**Two-way pallet shuttle: product brief**

**Who needs it**
- Stores with deep racking lanes, where forklifts now have to drive into the rack. The shuttle carries pallets along one lane while the truck stays in the aisle.

**What it does**
- A forklift sets it into a lane. On the driver's radio command it stores pallets in the first free place or fetches them.
- Each one comes with a short floor-level practice lane, with at least 1.5 m of travel.

**Targets**
- Payload 1500 kg; pallets 1200 wide across the lane, 800 or 1000 deep
- 0.8 m/s loaded, 1.0 m/s empty; lift or lower within 3 s
- Pallet raised at least 25 mm off its rails; at least 10 mm of air under it when lowered
- Shuttle at most 1250 long, 200 high when lowered, and 260 kg
- Four hours of hard work per charge, from 48 V chargers. One person swaps the energy store without tools and lifts no more than 20 kg
- One million lift strokes

**Must fit**
- Our rail section: 911 mm between lower flanges, 1055 between webs, pallet face 138 above running face
- Uprights 1350 apart inside, holes at 50 pitch
- Forks with centres about 300 apart

**Environment and safety**
- Dry stores, including cold stores at −30 °C with frost on the rails
- Emergency stop to ISO 13850 at both ends
- Survives running onto the lane's end at loaded speed
- A dead shuttle comes out with nobody in the lane

**Business**
- 400 a year; works cost at most €9,000 with energy store and practice lane
- We are a mid-sized maker of warehouse machinery with machining, sheet metal, welding, coating and assembly. Regional suppliers cover castings, forgings, mouldings, extrusions, gears, heat treatment and electronics.

**Design reasoning**

**What the rail section leaves**

I count heights from the underside of the body. The running face then lies at 42 mm and the pallet face at 180. The stroke must cover 10 mm of air and 25 mm of lift, so 35 is the least; I take 40. The treads stand at 168.8 lowered and 208.8 raised.

The load cases are:
- Rolling: 1500 kg plus a 230 kg shuttle, an estimate.
- Lifting: payload and about 49 kg of deck, 1549 × 9.81 = 15.2 kN.
- Running onto the lane's end: ½ × 1730 × 0.8² = 554 J, plus the drive's push.

**Eight small wheels**

Four wheels would carry 1730 / 4 = 433 kg each. A bought 100 × 35 polyurethane wheel is rated at 300 kg. A 125 wheel would reach height 167 and hit the lowered deck, whose underside is at 161. So there are eight wheels of 100, at 216 kg on average.

Four are driven and four idle. The idle ones sit on eccentric stub axles and are set 0.2 mm clear of a straight edge under the driven treads. The driven wheels then keep an estimated 85% of the empty weight, about 1920 N. The motor's rated 662 N of drive needs a friction of 0.35. With one driven axle it would need about 0.7, so a chain ties the two axles together. Frosty rails may not give 0.35 either, so ramps must be gentle: an empty start at 0.3 m/s² needs 115 N, or 0.06.

**Lifting with cranks**

Hydraulics would fit: four 25 mm cylinders need 3800 N / 491 mm² = 7.7 MPa. They lose on cold oil at −30 °C and on leaks under the goods. Cranks with 20 mm throw give the 40 mm in half a turn, and at top dead centre the load asks for no holding torque.

Two shafts cross the body outside the wheel axles. Each crank carries a track roller under a lift beam, loaded with 3.8 kN. The 15 mm pin sees 3800 × 9.5 / 327 = 110 MPa without the notch. Its root is drawn sharp; a fillet and the fatigue life are to be worked out. The rollers run on hardened blocks, because plain plate would roll in. Acetal slides on the side plates guide the beams along and across the lane.

**One motor for each motion**

Hub motors would need four motors and four drives for travel alone. The cost aim decides for one 750 W servo motor for travel and the same type for lift. With brake, encoder and gearbox the lift unit is 304 mm long and cannot stand upright in 200, so both units lie across the lane and drive by chain.

- **Travel, 15:1.** 1.0 m/s needs 2865 rpm of the motor's 3000. With 2% rolling resistance and 0.3 m/s², a loaded start takes about 860 N, or 3.1 N m at the motor. That is above its rated 2.4 but only for the start; steady running takes 1.2.
- **Lift, 203:1.** The cranks need 15.2 kN × 0.02 = 304 N m at mid-stroke. The gearbox allows 260 × 19/15 × 0.98 = 323. The motor gives about 1.7 N m at 90% efficiency. Each shaft has its own 10B chain at about 3.2 kN, and the two pull against each other, which spares the gearbox most of the side load.

**A chassis that is not bored after welding**

At 400 a year, castings would need patterns and a large boring operation. Laser-cut plates locate each other by tabs and are welded. The cost aim also rules out line boring, so the shafts must tolerate the weldment:
- Each driven axle is two halves joined by an Oldham coupling.
- Each lift shaft is two halves joined by a double universal joint. A self-aligning bearing on a plate welded to the floor steadies the half that the chain pulls.
- Each half follows its own side plate in a turned housing with a double-row bearing. At a driven wheel that bearing takes 2.55 kN × 56.4 mm = 144 N m.

The side plates are 7.94 mm S355. Floor and deck are 3.04 mm S235, about 23 kg each. In 6.35 mm plate they would add 49 kg and break the mass limit.

**How the pieces are made**

- Plates, panels, deck and brackets are laser-cut and bent, so they need no tooling of their own.
- Shafts, cranks, stubs and housings are turned and milled.
- The lift beams are 15.88 mm S355, milled where rollers and rail need room.
- End buffers are moulded rubber, guide tyres are moulded onto their hubs, and the fork strips are sawn from profile.
- Wheels, bearings, chains, couplings, gearmotors, battery and most electronics are bought; the control board is our own.

**The ends of the lane**

Two cellular buffers at each end hold 700 J together. The run-on brings about 590 J and 12 kN on each. They meet 15.88 mm corner plates on the chassis and never the moving deck. Each corner plate runs through the side plate and has gussets. Its ramp also centres the shuttle as the forklift lowers it. Four guide rollers leave 5 mm a side, 10 in all, against 8.4 of expected scatter in rails and chassis.

The practice lane uses the given rail section, bent from 4.76 mm S355 and carried on two cross beams. Bolted sheet guards take the forks' knocks at the entry, and leaning wings centre the pallet.

**Finding pallets, and stopping**

At each end, sensors look ahead, at the corners and up through the deck. The middle one looks 12° up to measure the way to the next pallet. From height 58 its beam reaches the pallet face only 122 / tan 12° = 574 mm ahead. Closer than that, the axle encoder must finish the approach, as a carried pallet 1000 deep covers the upward sensors. Those serve the empty shuttle as it goes under a pallet.

Both stop buttons and a switch under the deck, which senses the battery lid, open a two-channel safety relay. It cuts the drives' torque, the brakes' supply and the contactor, with no software in between.

**Power and cables**

The 48 V, 40 Ah pack weighs 18 kg. It lifts out through a latched lid after one thumb screw, and drops onto a floating connector. Each end's sensor leads meet in a junction box, and one trunk runs on to the control board. Motor cables hang in bends, so the chains can be tensioned. Only the lid switch's lead moves with the deck, in a loop.

**Assembly and service**

1. Weld and coat the chassis.
2. Fit the ends and stub axles.
3. Lay in the lift shafts and push the cranks on from outside.
4. Fit half axles, gearmotors, lift beams, wheels and guide rollers.
5. Close the chains; fit the electrical plates and battery.
6. Screw down deck and treads.

Eight screws through the treads hold the deck to its beams. With those out and the lid switch unplugged, the deck lifts off and the drives and electrics are open from above.

**Check against the brief**

- Payload: wheels and lift drive sized for 1500 kg; to be tested. With the load centred, a driven wheel carries an estimated 260 kg of its 300, and the lift gearbox has only 6% in hand. Off-centre loads and the lift's friction are still to be added; they may call for stronger wheels or a larger gearbox.
- Pallets: met; the treads are 1045 long, for both depths, and the rails reach 1148 across under the 1200.
- Speeds: met, at 2865 and 2292 rpm.
- Lift time: met, 2.0 s of the 3, which leaves 1 s for ramps.
- Air and lift: lift met, 28.8 mm less about 1 under load, against 25. Air not shown: the 11.2 mm drawn leaves only 1.2 in hand for tolerances, which must be added up. If they need more, the deck must sit lower.
- Length and height: met, 1098 mm of 1250 and, lowered, 175 mm of 200.
- Mass: 230 kg estimated; to be weighed.
- Four hours: the pack gives 1920 Wh / 4 h = 480 W on average; the demand, with the heater's share, is to be worked out and tested.
- 48 V charging: met, by a socket at the rear.
- Battery swap: met, 18 kg of 20 and no tools.
- One million strokes: to be tested. The weak place is the floor's welds at the feet of the steady bearings' plates. On a short foot they would see an estimated stress range of 105 MPa. With each lowering they see two million load cycles, for which such fillet welds stand at best 80 MPa, and a pad would only move the bending to its own edge. So each foot runs on as a rib, 20 mm high, and is welded to the nearest cross member. At the front, 815 N on the bearing gives 815 × 0.085 = 69 N m, which the cross member holds with 69 / 0.377 = 183 N. At the foot, 250 mm away, that bends the rib with 46 N m. Rib and 100 mm of floor have 16,400 mm⁴, so the floor sees 46,000 × 4.9 / 16,400 = 14 MPa. The rear rib is shorter and sees less.
- Rails: met, 1045 over the guide rollers in 1055, and a body 882 wide in 911.
- Uprights: met, 1350 apart, by bolts at 50 pitch.
- Forks: met, strips 298 apart for 300.
- Cold: to be tested. Bought units and greases have yet to be chosen for −30 °C. On frost the brake's 4 × 15 / 0.05 = 1200 N can skid the empty shuttle, so its stopping distance must be worked out. The pack has a heater, but the body is not sealed against condensation. Dew will settle on the electronics when the shuttle leaves a cold store, so the control board is lacquered after soldering, with its headers kept clear. The servo drives, converter, radio, safety relay and contactor are bought in versions that stand dew, at some extra cost; the other units on the power plate have no electronics.
- Emergency stop: buttons at both ends; conformity to be assessed.
- Lane's end: the buffers hold the energy. The corner plates reach an estimated 230 MPa against 355, and their welds are to be tested. The buffers stiffen at −30 °C; plates and stops must be recalculated for that higher force.
- Recovery: a hook engages an eye in the floor and feeds 24 V to open the travel brake; to be tested. A raised pallet stays raised until a forklift takes it, as there is no hand lowering. The hook, and what takes it down the lane, aren't in the model yet.
- Radio command and finding places: equipment fitted on the shuttle, but no driver's handset chosen; to be tested.
- Practice lane: met, 1.75 m of travel against 1.5. Its pallet wings bend under a hard knock; that stays open, and they need deeper ribs.
- Cost: not costed; a full costing against €9,000 is due before release. One motor per motion, bought wheels and an unbored weldment serve it.

design.py (build123d, millimetres) builds the pieces and their assembly, and ends with product, the parts list, where each made piece names the folder of its shop programs. Its other words: bodies: what moves as one, the first standing still; joins: how the copies of a body hold; joints: a tree, each at 0 in the pose drawn; flexible: thin and springy; stops: copies that meet at the end of a range; loops: pins that close a linkage; couples: gears, screws, belts and cables; cables: drawn only; order: each copy with the way it comes from, and how far; show: about six seconds of the product at work; stands: false if it is held, hung or bolted down; mounted: what a wall, door or bench holds; along: threaded on before the wire is fixed; carries: the load of its use; yearly: how many are made in a year; spec: the ratings, loads, sizes and flows of such a product; drives: what moves each axis; tools: tool points with their payload; unit: two parts of one bought reducer or screw. Part 1 of 5:

FILE: design.py
"""Two-way pallet shuttle for 1500 kg, parked at the entry of a short racking lane.

x runs across the lane, y along it and z up. Heights count from the underside of the body.
Round pieces have their axis along z, pointing out of the body, and their keyways toward x.
"""

import math

from build123d import *


# ---------------------------------------------------------------- stock
T2, T3, T5, T6, T8, T10, T12, T16 = 1.9, 3.04, 4.76, 6.35, 7.94, 9.53, 12.7, 15.88  # sheet and plate gauges
BEND_R = {T2: 2, T3: 3.2, T5: 5, T6: 8}  # inside radius for each gauge
SHAFT_D = 34.925  # bright bar for the 35 shafts
CLEAR = {3: 3.4, 4: 4.5, 5: 5.5, 6: 6.6, 8: 9, 10: 11, 12: 13.5}  # clearance holes
TAP_DRILL = {3: 2.5, 4: 3.3, 5: 4.2, 6: 5, 8: 6.8, 10: 8.5}
PITCH = {3: 0.5, 4: 0.7, 5: 0.8, 6: 1, 8: 1.25, 10: 1.5}
SINK_5, SINK_10 = 11.2, 22.4  # countersinks for ISO 10642
LEAD_IN = 0.8  # chamfer on shaft ends and bores
PRESS, SLIP = 0.01, 0.02  # a shaft over and under its bore

# ---------------------------------------------------------------- deck
DECK_W, DECK_L = 1010, 1045
WELL_Z, SHOULDER_Z = 152, 164  # top of the sunk middle and of the shoulders
WELL_X, SHOULDER_X = 338, 377  # foot and head of the slope
SKIRT_Z, FASCIA_Z, FASCIA_X = 123, 96, 436  # lower edges at the sides and at the ends
EYE_XS, EYE_Y, EYE_SLOT = (0, 202), 484, (40, 18)  # slots of the sensors that look up
STRIP_W = 85
DIAMOND, GROOVE_W, GROOVE_DEPTH = (STRIP_W / 2, DECK_L / 17), 3.175, 0.5
STRIP_X = (DECK_W - STRIP_W) / 2
BEAM_X, BEAM_T = 445.5, T16  # the inner face of the lift beam under each strip
STRIP_SCREW_X = BEAM_X + BEAM_T / 2
STRIP_SCREW_YS, STRIP_THREAD = [k * DIAMOND[1] for k in (-7, -2, 2, 7)], 15  # into the beam
STRIP_ENDS, STRIP_NUT_HOLE = [(x, k * DIAMOND[1]) for x in (-28, 28) for k in (-8, 8)], 6.4  # two more screws hold each end down
STRIP_HOLES = [(STRIP_SCREW_X - STRIP_X, y) for y in STRIP_SCREW_YS] + STRIP_ENDS
LID_W, LID_L, LID_X, LID_Y = 560, 395, 56, 182
HATCH_W, HATCH_L, HATCH_X = 534, 361, 49  # opening under the lid
HINGE_X, HINGE_Z, HINGE_L = -225, 157, 80
HINGE_YS = (LID_Y - 145, LID_Y + 145)
LEAF_W, LEAF_T, KNUCKLE_D, RIVET_X, RIVET_Y, RIVET_D = 21, 1.5, 6, 13.5, 26, 3
LATCH_X, LATCH_HOLE, LATCH_DEPTH, LATCH_TRAVEL = 288, (36, 92), 16, 6
LID_MAGNET, MAGNET_SIZE = (294, 58), (30, 10)  # its screw's head shows on the lid
LID_SWITCH_X, LID_SWITCH, LID_SWITCH_STUD = 324, (13, 50, 10), 17  # under the deck, 8.5 from the magnet
LID_LEAD_X, LID_LEAD_Y, LID_LEAD_DROP = -255, -12, 3.5  # its lead is clipped round the hatch, and then hangs in a loop
LID_CLIP_XS, LID_CLIP_YS = (290, 160, 30, -100, -220), (30, 120)

# ---------------------------------------------------------------- body
BODY_W, BODY_L, PANEL_H = 882, 1028, 142
CHINE_X, CHINE_Z = 413, 40  # the cut lower corners
PANEL_IN = BODY_L / 2 - T3
LEDGE_W, LEDGE_L, EAR_Z = 42, 836, 134  # the panel's top flange
SIDE_X, SIDE_Z0, SIDE_Z1, LAP_Z = 429, 30, 150, 42  # outer face of a side plate, and the floor's lap on it
SIDE_IN = SIDE_X - T8
MEMBER_YS, MEMBER_H = (-132, 8, 297), 140  # cross members
TAB_W, TAB_PLAY, TAB_SHORT = 30, 0.2, 0.5  # tabs and slots locate the plates for welding
MEMBER_TAB_Z, PANEL_TAB, FLOOR_TAB_X, PAD_TAB_X = 71, (20, 114), 215, 370  # the fascia hides the panel's tab: its width and z
MEMBER_SLOT_W = 6  # the narrowest slot that the laser cuts in a side plate
CHAIN_WAY_W, CHAIN_WINDOW_ZS, CHAIN_NOTCH_Z = 25, (26, 94), 112  # ways for the lower run, at the tensioner's full lift, and for the upper one
PORT, PORT_LIP = (110, 30), 4  # cable windows
HIGH_Z, LOW_Z = 85, 36
PORTS = {"signal": (-290, HIGH_Z), "travel": (-100, LOW_Z), "lift": (30, LOW_Z), "trunk": (-260, LOW_Z), "power": (267, LOW_Z)}
SKID_X, SKID_SECTION = 149, [(-22, -6), (-26, 0), (26, 0), (22, -6)]
# A recovery hook reaches up through the floor at either end; its two contacts open the travel brake, and it tows a dead shuttle to the entry with 350 N, pallet and all
TOW_Y, TOW_EYE, TOW_WINDOW, TOW_SCREWS = 336, (84, 52), (50, 30), ((-34, 0), (34, 0))
RESCUE_BLOCK, RESCUE_PORT_X = (54, 38, 10), 80  # the contacts roof the eye

WINDOW, PANE_T, PANE_LAP = (55, 35), 2, 3
WINDOWS = ((-251, 82), (8, 58), (266, 82))  # x and z of their middles
WINDOW_STUDS, STUD_DROP = ((-29, 16), (-28, 27), (-16, 39)), 35
SHELF_DROP, SHELF_W, SHELF_L, SENSOR_SCREW = 22, 54, 30, (18, 20)  # sensor bracket
AIM = 12  # the middle sensor of each end looks so many degrees up, and measures the way to the next stored pallet
PANEL_HOLE = 22.3
GREEN_LAMP, RED_LAMP, STOP_BUTTON, SOUNDER = (-197, 78), (-161, 78), (-87, 58), (378, 63)
KEY_SWITCH, RESET_TRAVEL = SOUNDER, 2.5  # the rear panel has the key switch, and each green lamp is a reset button
STOP_DISC_D, STOP_HEAD_D, STOP_TRAVEL = 80, 38, 4
ANTENNA, ANTENNA_L = (-308, 47), 178
SOCKET, SOCKET_FLAP, SOCKET_D = (-374, 47), (76, 58), 36
BUFFER_L, BUFFER_H, BUFFER_T, BUFFER_PITCH, BUFFER_SEAT = 200, 30, 35, 150, 16
BUFFER_XS, BUFFER_Z = (-213, 308), 24
BUFFER_SLEEVE, BUFFER_HOLE = (6.4, 10, BUFFER_SEAT), 9.7  # the screw clamps steel and not rubber
CORNER_X, CORNER_Z0, CORNER_Z1, CORNER_T = 499, 46, 152, T16  # 3 clear of the deck's skirts
HEEL_W, HEEL_Z = 22, 100  # the corner runs on through the side plate
GUSSET_L, GUSSET_TIP, GUSSET_T = 130, 8, T12  # one gusset under this heel and one on the panel's ledge take the buffer's 600 N m
RAMP_X, RAMP_ZS = 520, (76, 82, 92)  # the corner's ramp centres the shuttle between the rails as a forklift lowers it
CORNER_WINDOW, CORNER_WINDOW_AT = (30, 40), (465, 102)
CORNER_SCREW_ZS, CORNER_LEAD, LEAD_HOLE = (133, 144), (489.5, 134), 8  # sensor screws, and y, z and hole of its lead
EYE_SCREW_X = 26

# ---------------------------------------------------------------- travel gear
WHEEL_D, WHEEL_W, WHEEL_X, RIM_D = 100, 35, 482.5, 76  # eight wheels share 1730 kg; none carries over 260
AXLE_Y, AXLE_Z = 349, 92  # a chain of 130 links joins the axles
TREAD_SQUEEZE = 0.3  # the empty shuttle flattens its driven treads so far
TRACK_Z = AXLE_Z - WHEEL_D / 2 + TREAD_SQUEEZE  # the rail's running face
AXLE_BEARING = (30, 62, 23.8)  # 3206: bore, outside, width; its two rows take the moment of the overhung wheel
AXLE_SEAT_Z = 9  # its outer face, from the side plate
WHEEL_SPACER_D, WHEEL_SPACER_BORE = 38, 30.1
CAP_D, CAP_T, CAP_CHAMFER = 42, 8, 1  # the disc that clamps a wheel
WHEEL_IN, WHEEL_OUT = (WHEEL_X + way * WHEEL_W / 2 - SIDE_X for way in (-1, 1))
AXLE_END, AXLE_THREAD = WHEEL_OUT - 1, 24
SUPPORT_Y, SUPPORT_BORE, SUPPORT_LAND = 240, 20, 28.6  # an idle wheel runs behind each driven one, on two 6204 and a stub axle
STUB_HOLE, STUB_COLLAR, STUB_NECK = 25, (44, 8), 28
# Each stub's spigot is eccentric. It is turned by its flats until a straight edge under the two driven wheels clears the idle one by 0.2, so that they keep 85% of the empty weight
STUB_THROW, STUB_FLATS, SUPPORT_Z = 1, 36, AXLE_Z + 0.2
SUPPORT_RING = (SUPPORT_BORE, 28, 2)  # DIN 988; it keeps the cap off the bearing's seal and outer ring
AXLE_GAP = 10  # half axles end so far from the middle, as the lathe takes 650
OLDHAM_D, OLDHAM_L = 68, 100  # the axles' couplings pass torque and no bending
GUIDE_D, GUIDE_W, GUIDE_RIM_D, GUIDE_X, GUIDE_Y = 50, 14, 38, 497.5, 467
GUIDE_BEARING, GUIDE_SPACER = (10, 30, 9), 3  # 6200
LUG_X, LUG_W, LUG_Z, LUG_SCREW_XS, LUG_THREAD = 491, 38, 65, (479, 499), 12
LUG_SCREW_Z, GUIDE_Z = LUG_Z + T12 / 2, LUG_Z + T12 + GUIDE_SPACER

FLANGE_D, FLANGE_AF, FLANGE_T, SPIGOT_D, BOLT_SQUARE = 116, 88, 12, 78, 68  # bearing housings
SPIGOT_PLAY, HEAD_BORE = 0.3, (14, 8.5)  # the side plates are longer than the mill, so the laser cuts their pilots

# ---------------------------------------------------------------- lift gear
STROKE = 40
THROW = STROKE / 2
LIFT_Y, LIFT_Z = 444, 88
LIFT_BEARING, LIFT_SEAT_Z = (40, 68, 21), -3  # 3008; its two rows take the moment of the overhung roller
WEB_D, WEB_T, CRANK_TAIL, CRANK_BORE, CRANK_BORE_L = 60, 15.5, -44, 25, 40
STUB_L = 35  # the shaft's end in the crank
# A double universal joint to DIN 808 keeps the two cranks of a shaft in phase, and lets each half follow its own side plate
COUPLING_D, COUPLING_L, COUPLING_BORE, COUPLING_DEPTH, CROSS_Z = 58, 190, 30, 32, 34
SHAFT_GAP, COUPLING_SET_Z = COUPLING_L / 2 - COUPLING_DEPTH, (COUPLING_L - COUPLING_DEPTH) / 2
# A self-aligning bearing steadies the half that the chain pulls, with 815 N. Its bolts have 4 of play, and are tightened last, where the shaft has set it
STEADY_X, STEADY_PITCH, STEADY_TILT, STEADY_FLANGE, STEADY_BOSS, STEADY_BALL = 129, 85, 30, 9, (62, 19), 42
STEADY_HOLE, STEADY_FORK, STEADY_ARM, STEADY_FOOT, STEADY_TAB = 17, 44, 42, 60, 30  # its plate; the last three count from the shaft toward the middle
STEADY_RIB = 20  # the plate's foot runs on so high to the nearest cross member, as the floor alone would tire at its weld
STEADY_WASHER, LEAD_NOTCH = (10.5, 28, 4), (48, 30)  # the washer is thick and hard, as it spans the wide hole
ROLLER = (15, 35, 19)  # NATR15 track roller
ROLLER_Z = LIFT_Z - THROW
BEAM_L, BEAM_Z, BEAM_ARCH = 980, 46, ((195, 108, 40), (372, 116, 22))  # one arch clears both wheel shafts: y, z and radius of its two corners
KEEPER_Z, REBATE_T, REBATE_Y, REBATE_Z = 42, T6, 476, 56  # round the roller's way the beam is milled thinner, clear of the rail and of the corner sensor
BEAM_SET_BACK, BEAM_STEP_ZS = 5, (76, 86)  # above that way its end clears the sensor's lead
BLOCK_L, BLOCK_H, BLOCK_T, BLOCK_LIP, BLOCK_SCREW = 60, 40, 22, 12, (16, 27)
BLOCK_Z, BLOCK_RELIEF, ROLLER_PLAY = ROLLER_Z + ROLLER[1] / 2, 4.763, 1.6
SLIDE_Y, SLIDE_Z, SLIDE_BASE, TONGUE, SLIDE_PLAY, SLIDE_SCREW = 132, 112, (72, 48), 24, 0.3, 25
SLIDE_T, TONGUE_H, SLIDE_R, SLIDE_HEAD = BEAM_X - SIDE_X - SLIDE_PLAY, 8, 4, (13, 7)  # the counterbore, and what is left under it
SLEEVE_D, SLEEVE_L = 9, 8
RAIL_EYE, UP_SWITCH, DOWN_SWITCH = (-80, 100), (-40, 100), (-40, 50)  # y and z in the side plate
SWITCH_HOLES, SWITCH_TIP, SWITCH_L = [RAIL_EYE, UP_SWITCH, DOWN_SWITCH], 443, 35
SWITCH_BAND, SWITCH_WAY = 4, 24  # each lift switch sees the beam for so much of its end of the stroke

# Keys to DIN 6885: width, height, depth in the shaft
KEY_6, KEY_8, KEY_10 = (6, 6, 3.5), (8, 7, 4), (10, 8, 5)
WHEEL_KEY_Z, WHEEL_KEY_L = 52, 28
CRANK_KEY_Z, CRANK_KEY_L = -26.5, 28
COUPLING_KEY_X, COUPLING_KEY_L, JOINT_KEY_X, JOINT_KEY_L = 22, 36, COUPLING_DEPTH / 2, 28  # from the shaft's inner end
AXLE_KEY_X, AXLE_KEY_L, LIFT_KEY_X, LIFT_KEY_L = 371, 63, 331, 36
# Circlips to DIN 471 and 472: groove diameter, groove width, ring thickness
CLIP_40, CLIP_62, CLIP_68 = (37.5, 1.85, 1.75), (65, 2.15, 2), (71, 2.65, 2.5)

# ---------------------------------------------------------------- drives
CHAIN_08B = dict(pitch=12.7, roller=8.5, inside=7.75, plate=1.6, high=11.8, tooth=7.2, hub=28)  # ISO 606
CHAIN_10B = dict(pitch=15.875, roller=10.2, inside=9.65, plate=1.7, high=14.7, tooth=9, hub=30)
TRAVEL_PINION, AXLE_TEETH, LIFT_PINION, LIFT_TEETH = 16, 20, 15, 19
TRAVEL_CHAIN_X, AXLE_CHAIN_X = -344, -397
FRONT_CHAIN_X, REAR_CHAIN_X = 320, 342.5  # each lift shaft has its own chain, and the two pull against each other
DRIVE_Z = HIGH_Z
TRAVEL_GEAR = dict(side=-1, x=322, y=-222.5, d=80, flange=90, length=105, pilot=80, circle=100, screw=6, shaft=20, out=54, key=KEY_6, key_l=40, ratio=12)
LIFT_GEAR = dict(side=1, x=296, y=-230, d=115, flange=115, length=148, pilot=80, circle=100, screw=10, shaft=32, out=80, key=KEY_10, key_l=70, ratio=160)
BRACKET_W, FOOT_L, FOOT_SCREWS, CHAIN_TAKE_UP = 170, 77, (32, 62, 70), 8  # screws: twice from the face, once from the axis
PAD_EDGE, PAD_MARGIN, PAD_Z = 406, 5, T3 + T10
LIFT_PAD_Y, LIFT_PAD_R = -460, 50  # the lift's pad runs on under the front shaft and ends in a wide curve, which spares the floor at its weld
MOTOR_SQUARE, MOTOR_L, MOTOR_PILOT, MOTOR_CIRCLE, MOTOR_SHAFT, MOTOR_FLANGE = 80, 100, 70, 90, 19, 8
BRAKE_L, BRAKE_CIRCLE, ENCODER_L, ENCODER_CIRCLE, TAIL_D, TAIL_FLAT = 36, 64, 20, 56, 12, 5
MOTOR_SOCKET, MOTOR_SOCKETS = 56, (88, MOTOR_L + BRAKE_L / 2, MOTOR_L + BRAKE_L + ENCODER_L / 2)  # from the axis; power, brake and encoder behind the flange
POWER_PLUG, SIGNAL_PLUG, PLUG_THREAD = (17, 21, 40), (12, 15, 25), 8  # right-angle plugs: thread, body and tail. The sockets face the first cross member, away from the axle
TENSIONER_Y, TENSIONER_STUD = 245, 35
TENSIONERS, AXLE_CHAIN_LIFT, REAR_CHAIN_LIFT = ((AXLE_CHAIN_X, TENSIONER_Y), (REAR_CHAIN_X, TENSIONER_Y)), 13, 18  # these lifts take up the slack of new chains
MOTOR_TORQUE, MOTOR_RPM = 2.4, 3000
ODOMETER_X, TETHER_X, TETHER_T = -180, -216, 0.4

# ---------------------------------------------------------------- electrics
BATTERY_X0, BATTERY_STEP, BATTERY_X1, BATTERY_W, BATTERY_TOP = -195, 256, 305, 277, 122
BATTERY_Y = (MEMBER_YS[1] + MEMBER_YS[2]) / 2
SEAT_L, SEAT_W, SEAT_H = 220, 45, 46
CUSHION, CUSHION_T, CUSHION_R = (35, 210), 3, 3
BATTERY_Z = 2 * T3 + CUSHION_T
SIDE_CUSHION_Z = 85  # cushions on both cross members hold the pack along the lane, with 0.6 of play
BAR_X, BAR_W, BAR_TAIL, BAR_SQUEEZE = 70, 40, 20, 0.3  # the hold-down bar hooks into one cross member, and is screwed down behind the other
BAR_Z, BAR_SCREW_Y, BAR_LUG = BATTERY_TOP + CUSHION_T - BAR_SQUEEZE, 313, (32, 24)
DOCK, DOCK_SIZE, DOCK_STUD, DOCK_PINS = (290, BATTERY_Y), (42, 70, 34), 43, ((-4, -24), (-4, 24))  # it floats on two rubber mounts
MOUNT_D, MOUNT_H, MOUNT_THREAD = 15, 15, 6
PLATE_Z = T3 + MOUNT_H
PLATE_TOP = PLATE_Z + T2
POWER_PLATE, POWER_AT = (670, 116), (-15, -60)  # it lifts out beside the chains
POWER_MOUNTS = [(x, y) for x in (-262, -35, 251) for y in (-106, -14)]
CONTROL_PLATE, CONTROL_AT = (140, 250), (-290, 150)
CONTROL_MOUNTS = [(x, y) for x in (-58, 58) for y in (-113, 113)]
BOARD, BOARD_T, BOARD_R, BOARD_HOLE_D, STANDOFF_L = (130, 200), 1.6, 3, 3.2, 10
BOARD_HOLES = [(x, y) for x in (-59, 59) for y in (-94, -48, 48, 94)]
BOARD_Z = PLATE_Z + STANDOFF_L
PLUG_H = 18
# Micro-Fit 3.0 headers: ways, x and y on the board. Each kind of lead has its own number of ways, so that no plug goes where it does harm
HEADERS = {"radio": (10, -45, -85), "safety": (8, -34, -62), "front": (18, -21, -78), "supply": (2, -8, -60), "drives": (6, 2, -85),
           "battery": (6, 12, -60), "right rail": (4, 22, -85), "up": (4, 32, -60), "down": (4, 42, -85),
           "left rail": (4, -54, -30), "rear": (18, 0, 53), "odometer": (4, 30, 85), "lid": (12, 50, -20)}
HEADER_NAMES = {2: "Supply header", 4: "Small header", 6: "Bus header", 8: "Safety header", 10: "Radio header", 12: "Lid header", 18: "Trunk header"}
JUNCTION_Y, JUNCTION, JUNCTION_STUD, JUNCTION_PORTS, LEAD_Z = 405, (190, 34, 24), 103, [16 * k for k in range(-5, 6)], 14
# Units on the power plate: middle, size and screws
TRAVEL_DRIVE_X, LIFT_DRIVE_X = (g["side"] * (g["x"] - T6 - g["length"] - MOTOR_SOCKETS[0]) for g in (TRAVEL_GEAR, LIFT_GEAR))
DRIVE_Y, DRIVE, DRIVE_SCREWS = -32, (100, 55, 88), ((-42, -35), (42, -35))
DRIVE_PLUG_ZS, DRIVE_POLES = (LOW_Z, 54, 68), ((30, -13), (30, 10))  # power, brake and encoder; plus and minus
CHAINED_X, BUS_PLUG_Z, STOP_PLUG_Z = 30, 78, 98  # bus and stop circuit each go in at the left and on at the right
CONTACTOR_AT, CONTACTOR, CONTACTOR_SCREWS = (140, -50), (56, 50, 65), ((-18, -33), (18, 33))
RESISTOR_AT, RESISTOR, RESISTOR_SCREWS, RESISTOR_POLES = (136, -103), (48, 18, 16), ((-30, 0), (30, 0)), ((17, 0), (-17, 0))
CONVERTER_AT, CONVERTER, CONVERTER_SCREWS = (208, -60), (60, 84, 34), ((0, -49), (0, 49))
FUSE_AT, BUS_AT, BLOCK, BLOCK_SCREWS = (276, -58), (302, -58), (22, 66, 30), ((0, -40), (0, 40))
RADIO_AT, RADIO, RADIO_SCREWS = (-322, -66), (44, 70, 25), ((0, -42), (0, 42))
RELAY_AT, RELAY, HAT_RAIL_L, HAT_SCREWS = (-202, -52), (22.5, 90, 85), 54, ((-20, 0), (20, 0))
SADDLES = ((-185, 120), (105, 120), (230, 120), (316, 86))  # x and z; the last keeps three leads between the runs of a chain

# ---------------------------------------------------------------- the lane that it runs in
RIDE = 125  # the body's underside above the floor
RAIL_Y0, RAIL_L, FOOT_SET_BACK = -590, 2925, 160
RAIL_END = RAIL_Y0 + RAIL_L
RAIL_EDGE, RAIL_WEB, RAIL_OUT, RAIL_TOP, RAIL_FOOT = 455.5, 527.5, 574, 180, 418  # the guide rollers have 5 of play on each side
RAIL_T, RAIL_LIP = T5, 26
RAIL_BACK = RAIL_WEB + RAIL_T
RAIL_MARK_PITCH, RAIL_HOLE_D, RAIL_HOLE_PITCH, RAIL_HOLE_Z = 250, 8, 50, 156
FOOT, FOOT_Z, ANCHOR_X = (180, 100), T10 - RIDE, 70  # an anchored plate under each upright and under each end of a cross beam
TIE, TIE_YS, TIE_SCREW_X, TIE_FOOT_X = (50.8, 76.2, 3), (860, 2145), 433, 520
TIE_Z, CHAIR_TOE_X = FOOT_Z + TIE[1], 475
SHOE_L, SHOE_X, SHOE_TOP, SHOE_BOLTS = 80, 467, 150, [(y, z) for y in (-18, 18) for z in (62, 135)]  # the bolts lie beyond the guide rollers' way up
POST_X, POST, POST_TOP = 725, (100, 65), 330
KEYHOLE_X, KEYHOLE_Z, KEYHOLE_PITCH, KEYHOLE_SLOT = 30, -90, 50, (28, 5.5)
POST_BOLT_X, POST_BOLT_ZS = POST_X - KEYHOLE_X, [KEYHOLE_Z + k * KEYHOLE_PITCH for k in range(2, 6)]
CONNECTOR_XS, CONNECTOR_ZS = (670, 710), (-35, 195)
GUARD_XS, GUARD_BOLTS = (448, 527, 666), ((495, 38), (641, 38), (563, 161), (641, 161))  # nose, shoulder and outer edge
GUARD_LINE, GUARD_NOSE_Z = [(0, 17), (0, 67), (-40, 67), (-40, 130), (0, 143), (0, 192)], 126
SHELF_LINE, SHELF_XS = [GUARD_LINE[-1], (0, 212), (-46, 204)], (535, 617, 632)  # inner edge, and the outer one at its root and at its lip
WING_ROOT, WING_LEAN, WING, WING_FLARE, WING_RIB = (621, 4, 213), 21, (165, 88), (46, 20), (67, 75)  # pallet guide: its lip's length and angle, its rib's two lengths
STOP_X, STOP_Z0, STOP_T, ENTRY_STOP_TOP, END_STOP_TOP = 448, 20, T12, 105, 200
# A buffer on each stop meets a corner plate of the chassis, and never the deck. A pair holds 700 J, and takes the 590 J of a loaded shuttle that drives on at 0.8 m/s with 12 kN each
STOP_BUFFER, STOP_BUFFER_AT, STOP_BUFFER_PLATE = (56, 75), (476, 72), 3
TRAVEL_RANGE = (RAIL_Y0 + STOP_BUFFER[1] + PANEL_IN, RAIL_END - STOP_BUFFER[1] - PANEL_IN)


# ================================================================ shapes that many pieces use
UP, DOWN, RIGHT, LEFT, BACK, FRONT = (0, 0, 1), (0, 0, -1), (1, 0, 0), (-1, 0, 0), (0, 1, 0), (0, -1, 0)
ON_BASE = (Align.CENTER, Align.CENTER, Align.MIN)
CUT = Mode.SUBTRACT


def rod(d, z0, z1, mode=Mode.ADD, at=(0, 0)):
    with Locations((*at, (z0 + z1) / 2)):
        Cylinder(d / 2, abs(z1 - z0), mode=mode)


def slab(xs, ys, zs, mode=Mode.ADD):
    with Locations((sum(xs) / 2, sum(ys) / 2, sum(zs) / 2)):
        Box(*(abs(b - a) for a, b in (xs, ys, zs)), mode=mode)


def peg(d, start, way, length, mode=Mode.ADD):
    with Locations(Plane(start, z_dir=way)):
        Cylinder(d / 2, length, align=ON_BASE, mode=mode)


def span(size, middle=0):
    return middle - size / 2, middle + size / 2


def square(side):
    return [(u * side / 2, v * side / 2) for u in (-1, 1) for v in (-1, 1)]


def outline(corners, plane=Plane.XY):
    """A face through corners (u, v), or (u, v, radius) where they are rounded."""
    with BuildSketch(plane, mode=Mode.PRIVATE) as face:
        with BuildLine():
            Polyline([c[:2] for c in corners], close=True)
        make_face()
        for u, v, radius in (c for c in corners if len(c) == 3):
            fillet(face.vertices().sort_by_distance((u, v, 0))[0], radius)
    return face.sketch


def turned(profile):
    """Half the section of a round piece, from corners (diameter, z) or (diameter, z, radius)."""
    return outline([(d / 2, *rest) for d, *rest in profile], Plane.XZ)


def folded(line, t, plane):
    """The section of a bent sheet: one face runs along the line, and the metal lies to its left."""
    points = [Vector(p) for p in line]
    ways = [(b - a).normalized() for a, b in zip(points, points[1:])]
    normals = [Vector(-w.Y, w.X) for w in ways]
    near, far = [], []
    for k, p in enumerate(points):
        before, after = normals[max(k - 1, 0)], normals[min(k, len(ways) - 1)]
        q, turn = p + (before + after) * (t / (1 + before.dot(after))), before.cross(after).Z
        radii = [(), ()] if abs(turn) < 1e-9 else [(BEND_R[t] + t * (turn > 0),), (BEND_R[t] + t * (turn < 0),)]
        near.append((p.X, p.Y, *radii[0]))
        far.append((q.X, q.Y, *radii[1]))
    return outline(near + far[::-1], plane)


def mirrored(half):
    """The whole of a line that is symmetric across the lane, from its right half."""
    return [(-u, *rest) for u, *rest in half[::-1]] + list(half)


def key_seat(d, key, z, length):
    """The closed keyway of a shaft, to be extruded toward x."""
    with BuildSketch(Plane((d / 2 - key[2], 0, z), x_dir=UP, z_dir=RIGHT), mode=Mode.PRIVATE) as seat:
        SlotOverall(length, key[0])
    return seat.sketch


def key_top(d, key):
    """From the axis to the floor of a hub's keyway."""
    return d / 2 + key[1] - key[2] + 0.3


def hexagon(across_flats, z):
    with BuildSketch(Plane.XY.offset(z), mode=Mode.PRIVATE) as shape:
        RegularPolygon(across_flats / 2, 6, major_radius=False)
    return shape.sketch


def rounded(size, radius, z=0, at=(0, 0)):
    with BuildSketch(Plane.XY.offset(z), mode=Mode.PRIVATE) as shape:
        with Locations(at):
            RectangleRounded(*size[:2], radius)
    return shape.sketch


def gear_screws(gear):
    return square(gear["circle"] / math.sqrt(2))


def foot_screws(gear):
    """x and y of the four screws of a gearbox bracket."""
    return [(gear["side"] * (gear["x"] - back), gear["y"] + way * FOOT_SCREWS[2]) for back in FOOT_SCREWS[:2] for way in (-1, 1)]


def shifted(middle, offsets):
    return [(middle[0] + x, middle[1] + y) for x, y in offsets]


BEARING_AXES, SUPPORT_AXES = mirrored([(AXLE_Y, AXLE_Z), (LIFT_Y, LIFT_Z)]), mirrored([(SUPPORT_Y - STUB_THROW, SUPPORT_Z)])
HOUSING_SCREWS = [p for axis in BEARING_AXES for p in shifted(axis, square(BOLT_SQUARE))]
SLIDE_SCREWS = [(y + way * SLIDE_SCREW, SLIDE_Z) for y in (-SLIDE_Y, SLIDE_Y) for way in (-1, 1)]
BLOCK_HOLES = [(y + way * BLOCK_SCREW[0], BLOCK_Z + BLOCK_SCREW[1]) for y in (-LIFT_Y, LIFT_Y) for way in (-1, 1)]
PANEL_STUDS = [(x + dx, z - STUD_DROP) for (x, z), pair in zip(WINDOWS, WINDOW_STUDS) for dx in pair]
BUFFER_SCREWS = [(x + way * BUFFER_PITCH / 2, BUFFER_Z) for x in BUFFER_XS for way in (-1, 1)]
PLATE_MOUNTS, DOCK_SCREWS = POWER_MOUNTS + shifted(CONTROL_AT, CONTROL_MOUNTS), ((0, -DOCK_STUD), (0, DOCK_STUD))
MOUNTS = PLATE_MOUNTS + shifted(DOCK, DOCK_SCREWS)
UNIT_STUDS = [(x, y) for y in (-JUNCTION_Y, JUNCTION_Y) for x in (-JUNCTION_STUD, JUNCTION_STUD)]
UNIT_STUDS += [(x, y + way * TENSIONER_STUD) for x, y in TENSIONERS for way in (-1, 1)]
UNIT_SCREWS = [p for middle, screws in (((TRAVEL_DRIVE_X, DRIVE_Y), DRIVE_SCREWS), ((LIFT_DRIVE_X, DRIVE_Y), DRIVE_SCREWS), (CONTACTOR_AT, CONTACTOR_SCREWS),
                                        (CONVERTER_AT, CONVERTER_SCREWS), (FUSE_AT, BLOCK_SCREWS), (BUS_AT, BLOCK_SCREWS), (RADIO_AT, RADIO_SCREWS), (RESISTOR_AT, RESISTOR_SCREWS))
               for p in shifted(middle, screws)]
RELAY_SCREWS = shifted(RELAY_AT, HAT_SCREWS)
HINGE_RIVETS = [y + way * RIVET_Y for y in HINGE_YS for way in (-1, 0, 1)]
LID_SWITCH_STUDS = [(LID_SWITCH_X, LID_MAGNET[1] + way * LID_SWITCH_STUD) for way in (-1, 1)]
STRIP_NUTS = [(way * (STRIP_X + x), way * y) for way in (1, -1) for x, y in STRIP_ENDS]
STEADY_BOLTS = [(way * STEADY_PITCH / 2 * math.sin(math.radians(STEADY_TILT)), LIFT_Z + way * STEADY_PITCH / 2 * math.cos(math.radians(STEADY_TILT))) for way in (-1, 1)]


# ================================================================ welded chassis
def make_floor():
    """Pan with a chine on each side, which laps the side plate."""
    lap_x = SIDE_X + T3
    knee = (lap_x - CHINE_X) * CHINE_Z / (BODY_W / 2 - CHINE_X)
    with BuildPart() as floor:
        extrude(folded(mirrored([(CHINE_X, 0), (lap_x, knee), (lap_x, LAP_Z)]), T3, Plane.XZ), PANEL_IN, both=True)
        with Locations(MOUNTS + UNIT_STUDS):
            Hole(4 / 2)
        with BuildSketch():
            with Locations([(way * FLOOR_TAB_X, y) for y in MEMBER_YS for way in (-1, 1)]):
                Rectangle(TAB_W + TAB_PLAY, T5 + TAB_PLAY)
            with Locations([(STEADY_X + T6 / 2, way * (LIFT_Y - STEADY_TAB)) for way in (-1, 1)]):
                Rectangle(T6 + TAB_PLAY, TAB_W + TAB_PLAY)
            with Locations((0, -TOW_Y), (0, TOW_Y)):
                RectangleRounded(*TOW_WINDOW, 6)
        extrude(amount=T3, mode=CUT)
    return floor.part


def make_side_plate():
    """Carries the four bearing housings and two stub axles of one side; its outer face lies at x = 0."""
    with BuildPart() as plate:
        with BuildSketch(Plane.YZ):
            with Locations((0, (SIDE_Z0 + SIDE_Z1) / 2)):
                Rectangle(2 * PANEL_IN, SIDE_Z1 - SIDE_Z0)
            with Locations((0, PANEL_TAB[1])):
                Rectangle(BODY_L - 2 * TAB_SHORT, PANEL_TAB[0])
            with Locations(mirrored([(PANEL_IN, (CORNER_Z0 + HEEL_Z) / 2)])):
                Rectangle(2 * CORNER_T, HEEL_Z - CORNER_Z0 + TAB_PLAY, mode=CUT)
            with Locations(mirrored([(y, MEMBER_TAB_Z) for y in MEMBER_YS])):  # both ways, so that one plate serves either side
                Rectangle(MEMBER_SLOT_W, TAB_W + TAB_PLAY, mode=CUT)
            for d, places in ((SPIGOT_D, BEARING_AXES), (STUB_HOLE, SUPPORT_AXES), (8, HOUSING_SCREWS), (6, SLIDE_SCREWS), (12, SWITCH_HOLES), (LEAD_HOLE, mirrored([CORNER_LEAD]))):
                with Locations(places):
                    Circle(d / 2, mode=CUT)
        extrude(amount=-T8)
    return plate.part


def end_panel(*extra_holes):
    """An end wall with its outer face at y = 0, and a ledge for the sensors that look up."""
    with BuildPart() as panel:
        extrude(outline(mirrored([(CHINE_X, 0, 4), (BODY_W / 2, CHINE_Z, 4), (BODY_W / 2, EAR_Z, 2)]), Plane.XZ), T3, dir=BACK)
        extrude(folded([(LEDGE_W, PANEL_H), (0, PANEL_H), (0, EAR_Z)], T3, Plane.YZ), LEDGE_L / 2, both=True)
        with BuildSketch(Plane.XZ):
            with Locations(WINDOWS):
                RectangleRounded(*WINDOW, 1.5)
            with Locations(mirrored([(SIDE_X - T8 / 2, PANEL_TAB[1])])):
                Rectangle(T8 + TAB_PLAY, PANEL_TAB[0] + TAB_PLAY)
            for d, places in ((PANEL_HOLE, [GREEN_LAMP, RED_LAMP, STOP_BUTTON]), (4, PANEL_STUDS), (8.7, BUFFER_SCREWS), (CLEAR[6], [ANTENNA]), *extra_holes):
                with Locations(places):
                    Circle(d / 2)
        extrude(amount=-T3, mode=CUT)
        with BuildSketch(Plane.XY.offset(PANEL_H)):
            with Locations([(x, BODY_L / 2 - EYE_Y) for x in EYE_XS]):
                RectangleRounded(EYE_SLOT[0] - 2, 12, 1.5)
                with Locations((-EYE_SCREW_X, 0), (EYE_SCREW_X, 0)):
                    Circle(CLEAR[3] / 2)
        extrude(amount=-T3, mode=CUT)
    return panel.part


def make_front_panel():
    return end_panel((PANEL_HOLE, [SOUNDER]))


def make_rear_panel():
    return end_panel((SOCKET_D + 0.5, [SOCKET]), (PANEL_HOLE, [KEY_SWITCH]))


def make_cross_member():
    """Bulkhead with ways for the two long chains and for the cables."""
    foot, left_x, (x0, x1) = SIDE_IN - 14, AXLE_CHAIN_X + CHAIN_WAY_W / 2, span(CHAIN_WAY_W, REAR_CHAIN_X)
    top = [(x1, MEMBER_H, 3), (x1, CHAIN_NOTCH_Z, 5), (x0, CHAIN_NOTCH_Z, 5), (x0, MEMBER_H, 3), (left_x, MEMBER_H, 3), (left_x, CHAIN_NOTCH_Z, 5), (-SIDE_IN, CHAIN_NOTCH_Z)]
    with BuildPart() as member:
        extrude(outline([(-SIDE_IN, SIDE_Z0 + 2), (-foot, T3), (foot, T3), (SIDE_IN, SIDE_Z0 + 2), (SIDE_IN, MEMBER_H), *top], Plane.XZ), T5 / 2, both=True)
        for way in (-1, 1):
            slab((way * SIDE_IN, way * (SIDE_X - TAB_SHORT)), span(T5), span(TAB_W, MEMBER_TAB_Z))
            slab(span(TAB_W, way * FLOOR_TAB_X), span(T5), (TAB_SHORT, T3))
            slab(span(TAB_W + TAB_PLAY, way * PAD_TAB_X), span(T5), (T3, PAD_Z + TAB_PLAY), CUT)
        slab(span(BAR_TAIL + 2 * TAB_PLAY, BAR_X), span(T5), (BAR_Z - T8, MEMBER_H), CUT)  # a T-slot takes the hold-down bar's tongue, or its tail and lug
        slab(span(BAR_W + 1, BAR_X), span(T5), (BAR_Z - 1, BAR_Z + T5), CUT)
        with BuildSketch(Plane.XZ):
            with Locations([(x, sum(CHAIN_WINDOW_ZS) / 2) for x in (AXLE_CHAIN_X, REAR_CHAIN_X)]):
                RectangleRounded(CHAIN_WAY_W, CHAIN_WINDOW_ZS[1] - CHAIN_WINDOW_ZS[0], 4)
            with Locations(list(PORTS.values())):
                SlotOverall(*PORT)
            with Locations((TETHER_X, AXLE_Z)):
                Circle(CLEAR[5] / 2)
        extrude(amount=T5, both=True, mode=CUT)
    return member.part


def make_right_corner():
    """Meets the lane's buffer, shields a corner sensor and carries a guide roller's lug; its face lies at y = 0."""
    foot, head, back = RAMP_ZS
    with BuildPart() as corner:
        extrude(outline([(SIDE_X, CORNER_Z0), (CORNER_X, CORNER_Z0, 4), (RAMP_X, foot, 4), (RAMP_X, head, 4), (CORNER_X, back, 6), (CORNER_X, CORNER_Z1, 4), (SIDE_X, CORNER_Z1)], Plane.XZ),
                CORNER_T, dir=BACK)
        slab((SIDE_IN - HEEL_W, SIDE_X), (0, CORNER_T), (CORNER_Z0, HEEL_Z))
        with BuildSketch(Plane.XZ):
            with Locations(CORNER_WINDOW_AT):
                RectangleRounded(*CORNER_WINDOW, 2.5)
            with Locations([(CORNER_WINDOW_AT[0], z) for z in CORNER_SCREW_ZS]):
                Circle(CLEAR[5] / 2)
        extrude(amount=-CORNER_T, mode=CUT)
        with Locations([Plane((x, 0, LUG_SCREW_Z), z_dir=FRONT) for x in LUG_SCREW_XS]):
            CounterSinkHole(CLEAR[5] / 2, SINK_5 / 2, counter_sink_angle=90)
    return corner.part


def make_left_corner():
    return mirror(make_right_corner(), Plane.YZ)


def make_gusset():
    """Runs along x from the panel, against the side plate at y = 0; turned over, it serves the other hand."""
    with BuildPart() as gusset:
        extrude(outline([(0, 0), (GUSSET_L, 0), (GUSSET_L, GUSSET_TIP, 4), (GUSSET_L / 2, HEEL_W, 40), (0, HEEL_W)]), GUSSET_T / 2, both=True)
    return gusset.part


def steady_plate(member_y):
    """Fork for a lift shaft's steady bearing, between floor, panel and ledge, with a way for the leads and a rib to a cross member; the shaft lies at y = 0."""
    back, top = LIFT_Y - PANEL_IN, PANEL_H - T3
    heel, lintel = back + LEAD_NOTCH[0], T3 + LEAD_NOTCH[1]
    end, rib = LIFT_Y - abs(member_y) - T5 / 2, T3 + STEADY_RIB
    with BuildPart() as plate:
        with BuildSketch(Plane.YZ):
            add(outline([(back, lintel), (heel, lintel, 6), (heel, T3), (end, T3), (end, rib), (STEADY_FOOT, rib, 20), (STEADY_ARM, LIFT_Z), (STEADY_ARM, top, 10),
                         (back + 6, top), (back, top - 6)]))
            with Locations((STEADY_TAB, T3)):
                Rectangle(TAB_W, 2 * (T3 - TAB_SHORT))
            with Locations((STEADY_FOOT / 2, LIFT_Z)):
                SlotCenterToCenter(STEADY_FOOT, STEADY_FORK, mode=CUT)
            with Locations(STEADY_BOLTS):
                Circle(STEADY_HOLE / 2, mode=CUT)
        extrude(amount=T6)
    return plate.part


def make_front_steady_plate():
    return steady_plate(MEMBER_YS[0])


def make_rear_steady_plate():
    return steady_plate(MEMBER_YS[2])


def make_tow_eye():
    """Takes the recovery hook's pull round a window of the floor."""
    with BuildPart() as eye:
        extrude(rounded(TOW_EYE, 10), T12)
        extrude(rounded(TOW_WINDOW, 6), T12, mode=CUT)
        with Locations(TOW_SCREWS):
            Hole(4 / 2)
    return eye.part


def drive_pad(gear, front, free_r=5):
    """Tapped plate that takes a gearbox's torque to the first cross member and to the floor's chine."""
    inner, outer = (gear["side"] * x for x in (gear["x"] - FOOT_L - PAD_MARGIN, PAD_EDGE))
    back = MEMBER_YS[0] - T5 / 2
    with BuildPart() as pad:
        extrude(outline([(inner, front, free_r), (outer, front, 5), (outer, back, 5), (inner, back, 5)]), T10, dir=UP)
        slab(span(TAB_W, gear["side"] * PAD_TAB_X), (back, back + T5), (0, T10))
        with Locations(foot_screws(gear)):
            Hole(8 / 2)
    return pad.part


def make_travel_pad():
    return drive_pad(TRAVEL_GEAR, TRAVEL_GEAR["y"] - BRACKET_W / 2 - PAD_MARGIN)


def make_lift_pad():
    return drive_pad(LIFT_GEAR, LIFT_PAD_Y, LIFT_PAD_R)


def make_battery_seat():
    """Angle with a flared lip, which leads the battery down; its guiding face lies at x = 0."""
    with BuildPart() as seat:
        extrude(folded([(-T3 - 7, SEAT_H), (-T3, SEAT_H - 18), (-T3, 0), (SEAT_W, 0)], T3, Plane.XZ), SEAT_L / 2, both=True)
    return seat.part


def make_battery_lug():
    """Takes the hold-down's screw behind the last cross member; its top lies at z = 0."""
    back = MEMBER_YS[2] + T5 / 2
    x0, x1 = span(BAR_LUG[0])
    with BuildPart() as lug:
        extrude(outline([(x0, back), (x1, back), (x1, back + BAR_LUG[1], 6), (x0, back + BAR_LUG[1], 6)]), T8, dir=DOWN)
        slab(span(BAR_TAIL), (back - T5, back), (-T8, 0))
        with Locations((0, BAR_SCREW_Y)):
            Hole(6 / 2)
    return lug.part


def make_battery_bar():
    """Presses a cushion onto the pack; its tail drops through the neck of a T-slot."""
    tongue, shoulder, end = MEMBER_YS[1] - 10, MEMBER_YS[2] - T5 / 2 - 16, BAR_SCREW_Y + 11
    with BuildPart() as bar:
        extrude(outline(mirrored([(BAR_W / 2, tongue, 5), (BAR_W / 2, shoulder - 20, 10), (BAR_TAIL / 2, shoulder, 3), (BAR_TAIL / 2, end, 5)])), T5, dir=UP)
        with Locations((0, BAR_SCREW_Y)):
            Hole(CLEAR[6] / 2)
    return bar.part


def make_skid():
    """Anti-slip strip on which the forks bear."""
    with BuildPart() as skid:
        extrude(outline(SKID_SECTION, Plane.XZ), BODY_L / 2, both=True)
    return skid.part


def make_buffer():
    """Rubber block with its back at z = 0, cored from behind."""
    with BuildPart() as buffer:
        extrude(rounded((BUFFER_L, BUFFER_H), 2), BUFFER_T)
        fillet(buffer.edges().group_by(Axis.Z)[-1], 1.5)
        with Locations([(way * BUFFER_PITCH / 2, 0, BUFFER_T) for way in (-1, 1)]):
            CounterBoreHole(BUFFER_HOLE / 2, 13 / 2, BUFFER_T - BUFFER_SEAT)
        with BuildSketch():  # pockets
            with GridLocations(31, 1, 4, 1):
                RectangleRounded(23, BUFFER_H - 16, 4)
        extrude(amount=BUFFER_T - 10, mode=CUT)
    return buffer.part


def pane(window):
    with BuildPart() as glass:
        extrude(rounded([size + 2 * PANE_LAP for size in window], 2), PANE_T)
    return glass.part


def make_pane():
    return pane(WINDOW)


def make_corner_pane():
    return pane(CORNER_WINDOW)


def on_shelf(aim):
    """From a level shelf to one that is bent so many degrees further."""
    return Pos(0, 0, -SHELF_DROP) * Rot(-aim, 0, 0) * Pos(0, 0, SHELF_DROP)


def sensor_bracket(aim):
    """Shelf for a window's sensor, slotted for the panel's studs; the window's middle lies at the origin."""
    reach = max(abs(x) for pair in WINDOW_STUDS for x in pair)
    least = min(abs(x) for pair in WINDOW_STUDS for x in pair)
    edge = (SHELF_L * math.cos(math.radians(aim)), -SHELF_DROP - SHELF_L * math.sin(math.radians(aim)))
    with BuildPart() as bracket:
        extrude(folded([edge, (0, -SHELF_DROP), (0, -STUD_DROP)], T2, Plane.YZ), SHELF_W / 2, both=True)
        with BuildSketch(Plane.XZ):
            with Locations((0, -STUD_DROP)):
                RectangleRounded(2 * reach + 14, 15, 3)
        extrude(amount=-T2)
        with BuildSketch(Plane.XZ):
            with Locations([(way * (reach + least) / 2, -STUD_DROP) for way in (-1, 1)]):
                SlotCenterToCenter(reach - least, CLEAR[4])
        extrude(amount=-T2, mode=CUT)
        with Locations([on_shelf(aim) * Pos(way * SENSOR_SCREW[0], SENSOR_SCREW[1], -SHELF_DROP - T2) for way in (-1, 1)]):
            Cylinder(CLEAR[4] / 2, T2, align=ON_BASE, mode=CUT)
    return bracket.part


def make_sensor_bracket():
    return sensor_bracket(0)


def make_aimed_bracket():
    return sensor_bracket(AIM)


# ================================================================ deck
DECK_LINE = mirrored([(WELL_X, WELL_Z), (SHOULDER_X, SHOULDER_Z), (DECK_W / 2, SHOULDER_Z), (DECK_W / 2, SKIRT_Z)])


def make_deck():
    """The lifting top: a sunk middle, two shoulders and two skirts."""
    with BuildPart() as deck:
        extrude(folded(DECK_LINE[::-1], T3, Plane.XZ), DECK_L / 2 - T3, both=True)
        with BuildSketch(Plane.XY.offset(SHOULDER_Z)):
            with Locations((HATCH_X, LID_Y)):
                RectangleRounded(HATCH_W, HATCH_L, 8)
            with Locations([(way * x, -way * EYE_Y) for x in EYE_XS for way in (-1, 1)]):
                RectangleRounded(*EYE_SLOT, 1.5)
            with Locations([(way * STRIP_SCREW_X, y) for y in STRIP_SCREW_YS for way in (-1, 1)]):
                Circle(CLEAR[6] / 2)
            with Locations([(HINGE_X - RIVET_X, y) for y in HINGE_RIVETS]):
                Circle(RIVET_D / 2 + 0.1)
            with Locations(STRIP_NUTS):  # for clinch nuts
                Circle(STRIP_NUT_HOLE / 2)
            with Locations(LID_SWITCH_STUDS):
                Circle(4 / 2)
        extrude(amount=WELL_Z - T3 - SHOULDER_Z, mode=CUT)
    return deck.part


def make_fascia():
    """Closes an end of the deck and laps the end panel."""
    edge, slope = BEND_R[T3] + T3, BEND_R[T3]
    with BuildPart() as fascia:
        extrude(outline(mirrored([(WELL_X, WELL_Z, slope), (SHOULDER_X, SHOULDER_Z, edge), (DECK_W / 2, SHOULDER_Z, edge), (DECK_W / 2, SKIRT_Z, 2),
                                  (FASCIA_X, SKIRT_Z, 2), (FASCIA_X, FASCIA_Z, 2)]), Plane.XZ), T3, dir=BACK)
    return fascia.part


def tread_lines():
    """Start and end of each groove, on the strip's edges."""
    rows = round(DECK_L / DIAMOND[1])
    return [((-way * STRIP_W / 2, y), (way * STRIP_W / 2, y + 2 * DIAMOND[1])) for way in (1, -1) for y in (k * DIAMOND[1] - DECK_L / 2 for k in range(-1, rows))]


def make_tread_strip():
    with BuildPart() as strip:
        Box(STRIP_W, DECK_L, T5, align=ON_BASE)
        with BuildSketch(Plane.XY.offset(T5)):
            for a, b in tread_lines():
                with Locations((Vector(a) + Vector(b)) / 2):
                    Rectangle(math.dist(a, b) + 4 * GROOVE_W, GROOVE_W, rotation=math.degrees(math.atan2(b[1] - a[1], b[0] - a[0])))
        extrude(amount=-GROOVE_DEPTH, mode=CUT)
        with Locations([(x, y, T5) for x, y in STRIP_HOLES]):
            CounterSinkHole(CLEAR[5] / 2, SINK_5 / 2, counter_sink_angle=90)
    return strip.part


def make_lid():
    with BuildPart() as lid:
        with BuildSketch():
            RectangleRounded(LID_W, LID_L, 5)
            with Locations((LATCH_X - LID_X, 0)):
                RectangleRounded(*LATCH_HOLE, 3, mode=CUT)
            with Locations([(HINGE_X + RIVET_X - LID_X, y - LID_Y) for y in HINGE_RIVETS]):
                Circle(RIVET_D / 2 + 0.1, mode=CUT)
            with Locations((LID_MAGNET[0] - LID_X, LID_MAGNET[1] - LID_Y)):
                Circle(CLEAR[4] / 2, mode=CUT)
        extrude(amount=T2)
    return lid.part

def make_lift_beam():
    """Plate on edge under a shoulder of the deck, with its inner face at x = 0."""
    top, way_d, (inner, outer) = SHOULDER_Z - T3, ROLLER[1] + ROLLER_PLAY, BEAM_ARCH
    end = [(BEAM_L / 2, KEEPER_Z, 4), (BEAM_L / 2, BEAM_STEP_ZS[0], 4), (BEAM_L / 2 - BEAM_SET_BACK, BEAM_STEP_ZS[1], 4), (BEAM_L / 2 - BEAM_SET_BACK, top, 4)]
    with BuildPart() as beam:
        with BuildSketch(Plane.YZ):
            add(outline(mirrored([(inner[0], BEAM_Z, 6), inner, outer, (outer[0], KEEPER_Z, 4), *end])))
            for way in (-1, 1):
                with Locations((way * LIFT_Y, ROLLER_Z)):  # the roller's way, and the window for the track block's lip
                    SlotCenterToCenter(STROKE, way_d, mode=CUT)
                with Locations((way * LIFT_Y, BLOCK_Z + BLOCK_LIP)):
                    RectangleRounded(BLOCK_L + 7, BLOCK_LIP + way_d / 2, 3, align=(Align.CENTER, Align.MAX), mode=CUT)
                with Locations((way * SLIDE_Y, SLIDE_Z - THROW)):
                    RectangleRounded(TONGUE + 2 * SLIDE_PLAY, TONGUE + STROKE + 2, 5, mode=CUT)
            with Locations((RAIL_EYE[0], RAIL_EYE[1] - THROW)):
                SlotCenterToCenter(STROKE, 12, rotation=90, mode=CUT)
            with Locations((UP_SWITCH[0], UP_SWITCH[1] + SWITCH_BAND - STROKE)):  # this window's lower edge trips the upper switch, and the beam's own the lower one
                RectangleRounded(SWITCH_WAY, STROKE + 8, 8, align=(Align.CENTER, Align.MIN), mode=CUT)
            with Locations(BLOCK_HOLES):
                Circle(6 / 2, mode=CUT)
        extrude(amount=BEAM_T)
        for way in (-1, 1):
            slab((REBATE_T, BEAM_T), (way * REBATE_Y, way * BEAM_L), (0, top), CUT)
            slab((REBATE_T, BEAM_T), (way * AXLE_Y, way * BEAM_L), (0, REBATE_Z), CUT)
        for y in STRIP_SCREW_YS:
            revolve(tapped_hole(5, top, STRIP_THREAD, (BEAM_T / 2, y)), Axis((BEAM_T / 2, y, 0), UP), mode=CUT)
    return beam.part


def make_track_block():
    """Hardened track over a crank's roller; its lip bears in the beam's window."""
    with BuildPart() as block:
        slab(span(BLOCK_L), (0, BLOCK_H), (0, BLOCK_T))
        slab(span(BLOCK_L), (BLOCK_LIP, BLOCK_H), (0, BEAM_T), CUT)
        peg(BLOCK_RELIEF, (-BLOCK_L / 2, BLOCK_LIP + BLOCK_RELIEF / 2, BEAM_T), RIGHT, BLOCK_L, CUT)  # no sharp corner to crack in the quench
        with Locations([(way * BLOCK_SCREW[0], BLOCK_SCREW[1]) for way in (-1, 1)]):
            Hole(CLEAR[6] / 2)
    return block.part


def make_slide():
    """Its face keeps the beam across the lane, and its tongue along it."""
    with BuildPart() as slide:
        extrude(rounded(SLIDE_BASE, SLIDE_R), SLIDE_T)
        extrude(rounded((TONGUE, TONGUE), SLIDE_R, SLIDE_T), TONGUE_H)
        with Locations([(way * SLIDE_SCREW, 0, SLIDE_T) for way in (-1, 1)]):
            CounterBoreHole(SLEEVE_D / 2, SLIDE_HEAD[0] / 2, SLIDE_T - SLIDE_HEAD[1])
    return slide.part


# ================================================================ shafts, cranks and wheels, from the side plate's outer face at z = 0
def housing_profiles(bearing, seat_z, lip_d, clip):
    """The outside from the spigot's end, and the bore from the same end."""
    spigot, seat, end = SPIGOT_D - SPIGOT_PLAY, bearing[1], seat_z - bearing[2] - clip[1] - 4
    outside = [(spigot - 2 * LEAD_IN, end), (spigot, end + LEAD_IN), (spigot, 0), (FLANGE_D, 0), (FLANGE_D, FLANGE_T)]
    bore = [(seat + 2 * LEAD_IN, end), (seat, end + LEAD_IN), (seat, seat_z), (lip_d, seat_z), (lip_d, FLANGE_T)]
    return outside, bore, (clip[0], seat_z - bearing[2] - clip[1], seat_z - bearing[2])


AXLE_HOUSING = housing_profiles(AXLE_BEARING, AXLE_SEAT_Z, 56, CLIP_62)
CRANK_HOUSING = housing_profiles(LIFT_BEARING, LIFT_SEAT_Z, WEB_D + 2, CLIP_68)


def housing(outside, bore, groove):
    """Flanged bearing housing: the bearing goes in from the spigot's end, up to a lip and behind a circlip."""
    with BuildPart() as body:
        revolve(turned(outside + bore[::-1]))
        rod(*groove, CUT)
        Box(FLANGE_AF, FLANGE_AF, FLANGE_D, mode=Mode.INTERSECT)
        with Locations([(x, y, FLANGE_T) for x, y in square(BOLT_SQUARE)]):
            CounterBoreHole(CLEAR[8] / 2, HEAD_BORE[0] / 2, HEAD_BORE[1])
    return body.part


def make_axle_housing():
    return housing(*AXLE_HOUSING)


def make_crank_housing():
    return housing(*CRANK_HOUSING)


def shaft_end(d, z, way):
    """The chamfered end of a shaft that lies toward way, from its face on."""
    return [(d - 2 * LEAD_IN, z), (d, z - way * LEAD_IN)]


AXLE_START, LIFT_START = AXLE_GAP - SIDE_X, SHAFT_GAP - SIDE_X
AXLE_SHOULDER = AXLE_SEAT_Z - AXLE_BEARING[2]
AXLE_OUTER = [*shaft_end(AXLE_BEARING[0] - SLIP, AXLE_END, 1), (AXLE_BEARING[0] - SLIP, AXLE_SEAT_Z), (AXLE_BEARING[0] + PRESS, AXLE_SEAT_Z - 0.5),
              (AXLE_BEARING[0] + PRESS, AXLE_SHOULDER), (SHAFT_D, AXLE_SHOULDER)]
LIFT_OUTER = [*shaft_end(CRANK_BORE - SLIP, CRANK_TAIL + STUB_L, 1), (CRANK_BORE - SLIP, CRANK_TAIL), (SHAFT_D, CRANK_TAIL)]
AXLE_INNER, LIFT_SEAT_END = shaft_end(SHAFT_D, AXLE_START, -1), STEADY_X + T6 - SIDE_X
LIFT_INNER = [*shaft_end(COUPLING_BORE - SLIP, LIFT_START, -1), (COUPLING_BORE - SLIP, LIFT_SEAT_END), (SHAFT_D, LIFT_SEAT_END)]
AXLE_KEYS = [(AXLE_BEARING[0], KEY_8, WHEEL_KEY_Z, WHEEL_KEY_L), (SHAFT_D, KEY_10, AXLE_KEY_X - SIDE_X, AXLE_KEY_L), (SHAFT_D, KEY_10, AXLE_START + COUPLING_KEY_X, COUPLING_KEY_L)]
LIFT_KEYS = [(CRANK_BORE, KEY_8, CRANK_KEY_Z, CRANK_KEY_L), (SHAFT_D, KEY_10, LIFT_KEY_X - SIDE_X, LIFT_KEY_L), (COUPLING_BORE, KEY_8, LIFT_START + JOINT_KEY_X, JOINT_KEY_L)]


def tapped_hole(d, z, thread, at=(0, 0)):
    """A blind thread down from z, with the tap drill's run-out and point under it."""
    core, deep = TAP_DRILL[d], thread + 3 * PITCH[d]
    return Pos(*at) * turned([(0, z), (d, z), (d, z - thread), (core, z - thread), (core, z - deep), (0, z - deep - 0.3 * core)])


def make_half_axle():
    """Wheel seat and journal, a long keyway for the sprockets and a short one for the coupling."""
    with BuildPart() as axle:
        revolve(turned([(0, AXLE_END), *AXLE_OUTER, *AXLE_INNER[::-1], (0, AXLE_START)]))
        revolve(tapped_hole(10, AXLE_END, AXLE_THREAD), mode=CUT)
        for seat in AXLE_KEYS:
            extrude(key_seat(*seat), seat[1][1], mode=CUT)
    return axle.part


def make_lift_shaft():
    """Half of a cross shaft, with a seat for joint and steady bearing; its three keyways lie in line, so that all cranks are in phase."""
    with BuildPart() as shaft:
        revolve(turned([(0, LIFT_OUTER[0][1]), *LIFT_OUTER, *LIFT_INNER[::-1], (0, LIFT_START)]))
        for seat in LIFT_KEYS:
            extrude(key_seat(*seat), seat[1][1], mode=CUT)
    return shaft.part


CRANK_CLIP_Z = LIFT_SEAT_Z - LIFT_BEARING[2]
CRANK_GROOVE = (CLIP_40[0], CRANK_CLIP_Z - CLIP_40[1], CRANK_CLIP_Z)
CRANK_OUTSIDE = [*shaft_end(LIFT_BEARING[0] + PRESS, CRANK_TAIL, -1), (LIFT_BEARING[0] + PRESS, LIFT_SEAT_Z), (47, LIFT_SEAT_Z), (47, 0), (WEB_D - 1, 0), (WEB_D, 0.5)]
CRANK_FLOOR = CRANK_TAIL + CRANK_BORE_L
CRANK_INSIDE = [(CRANK_BORE + 2 * LEAD_IN, CRANK_TAIL), (CRANK_BORE, CRANK_TAIL + LEAD_IN), (CRANK_BORE, CRANK_FLOOR)]
CHIP_ROOM = (32, CRANK_FLOOR - 5, CRANK_FLOOR)
PIN_END, PIN_THREAD = WEB_T + ROLLER[2] - 0.3, 14
PIN_OUTSIDE = [*shaft_end(ROLLER[0] - SLIP, PIN_END, 1), (ROLLER[0] - SLIP, WEB_T)]
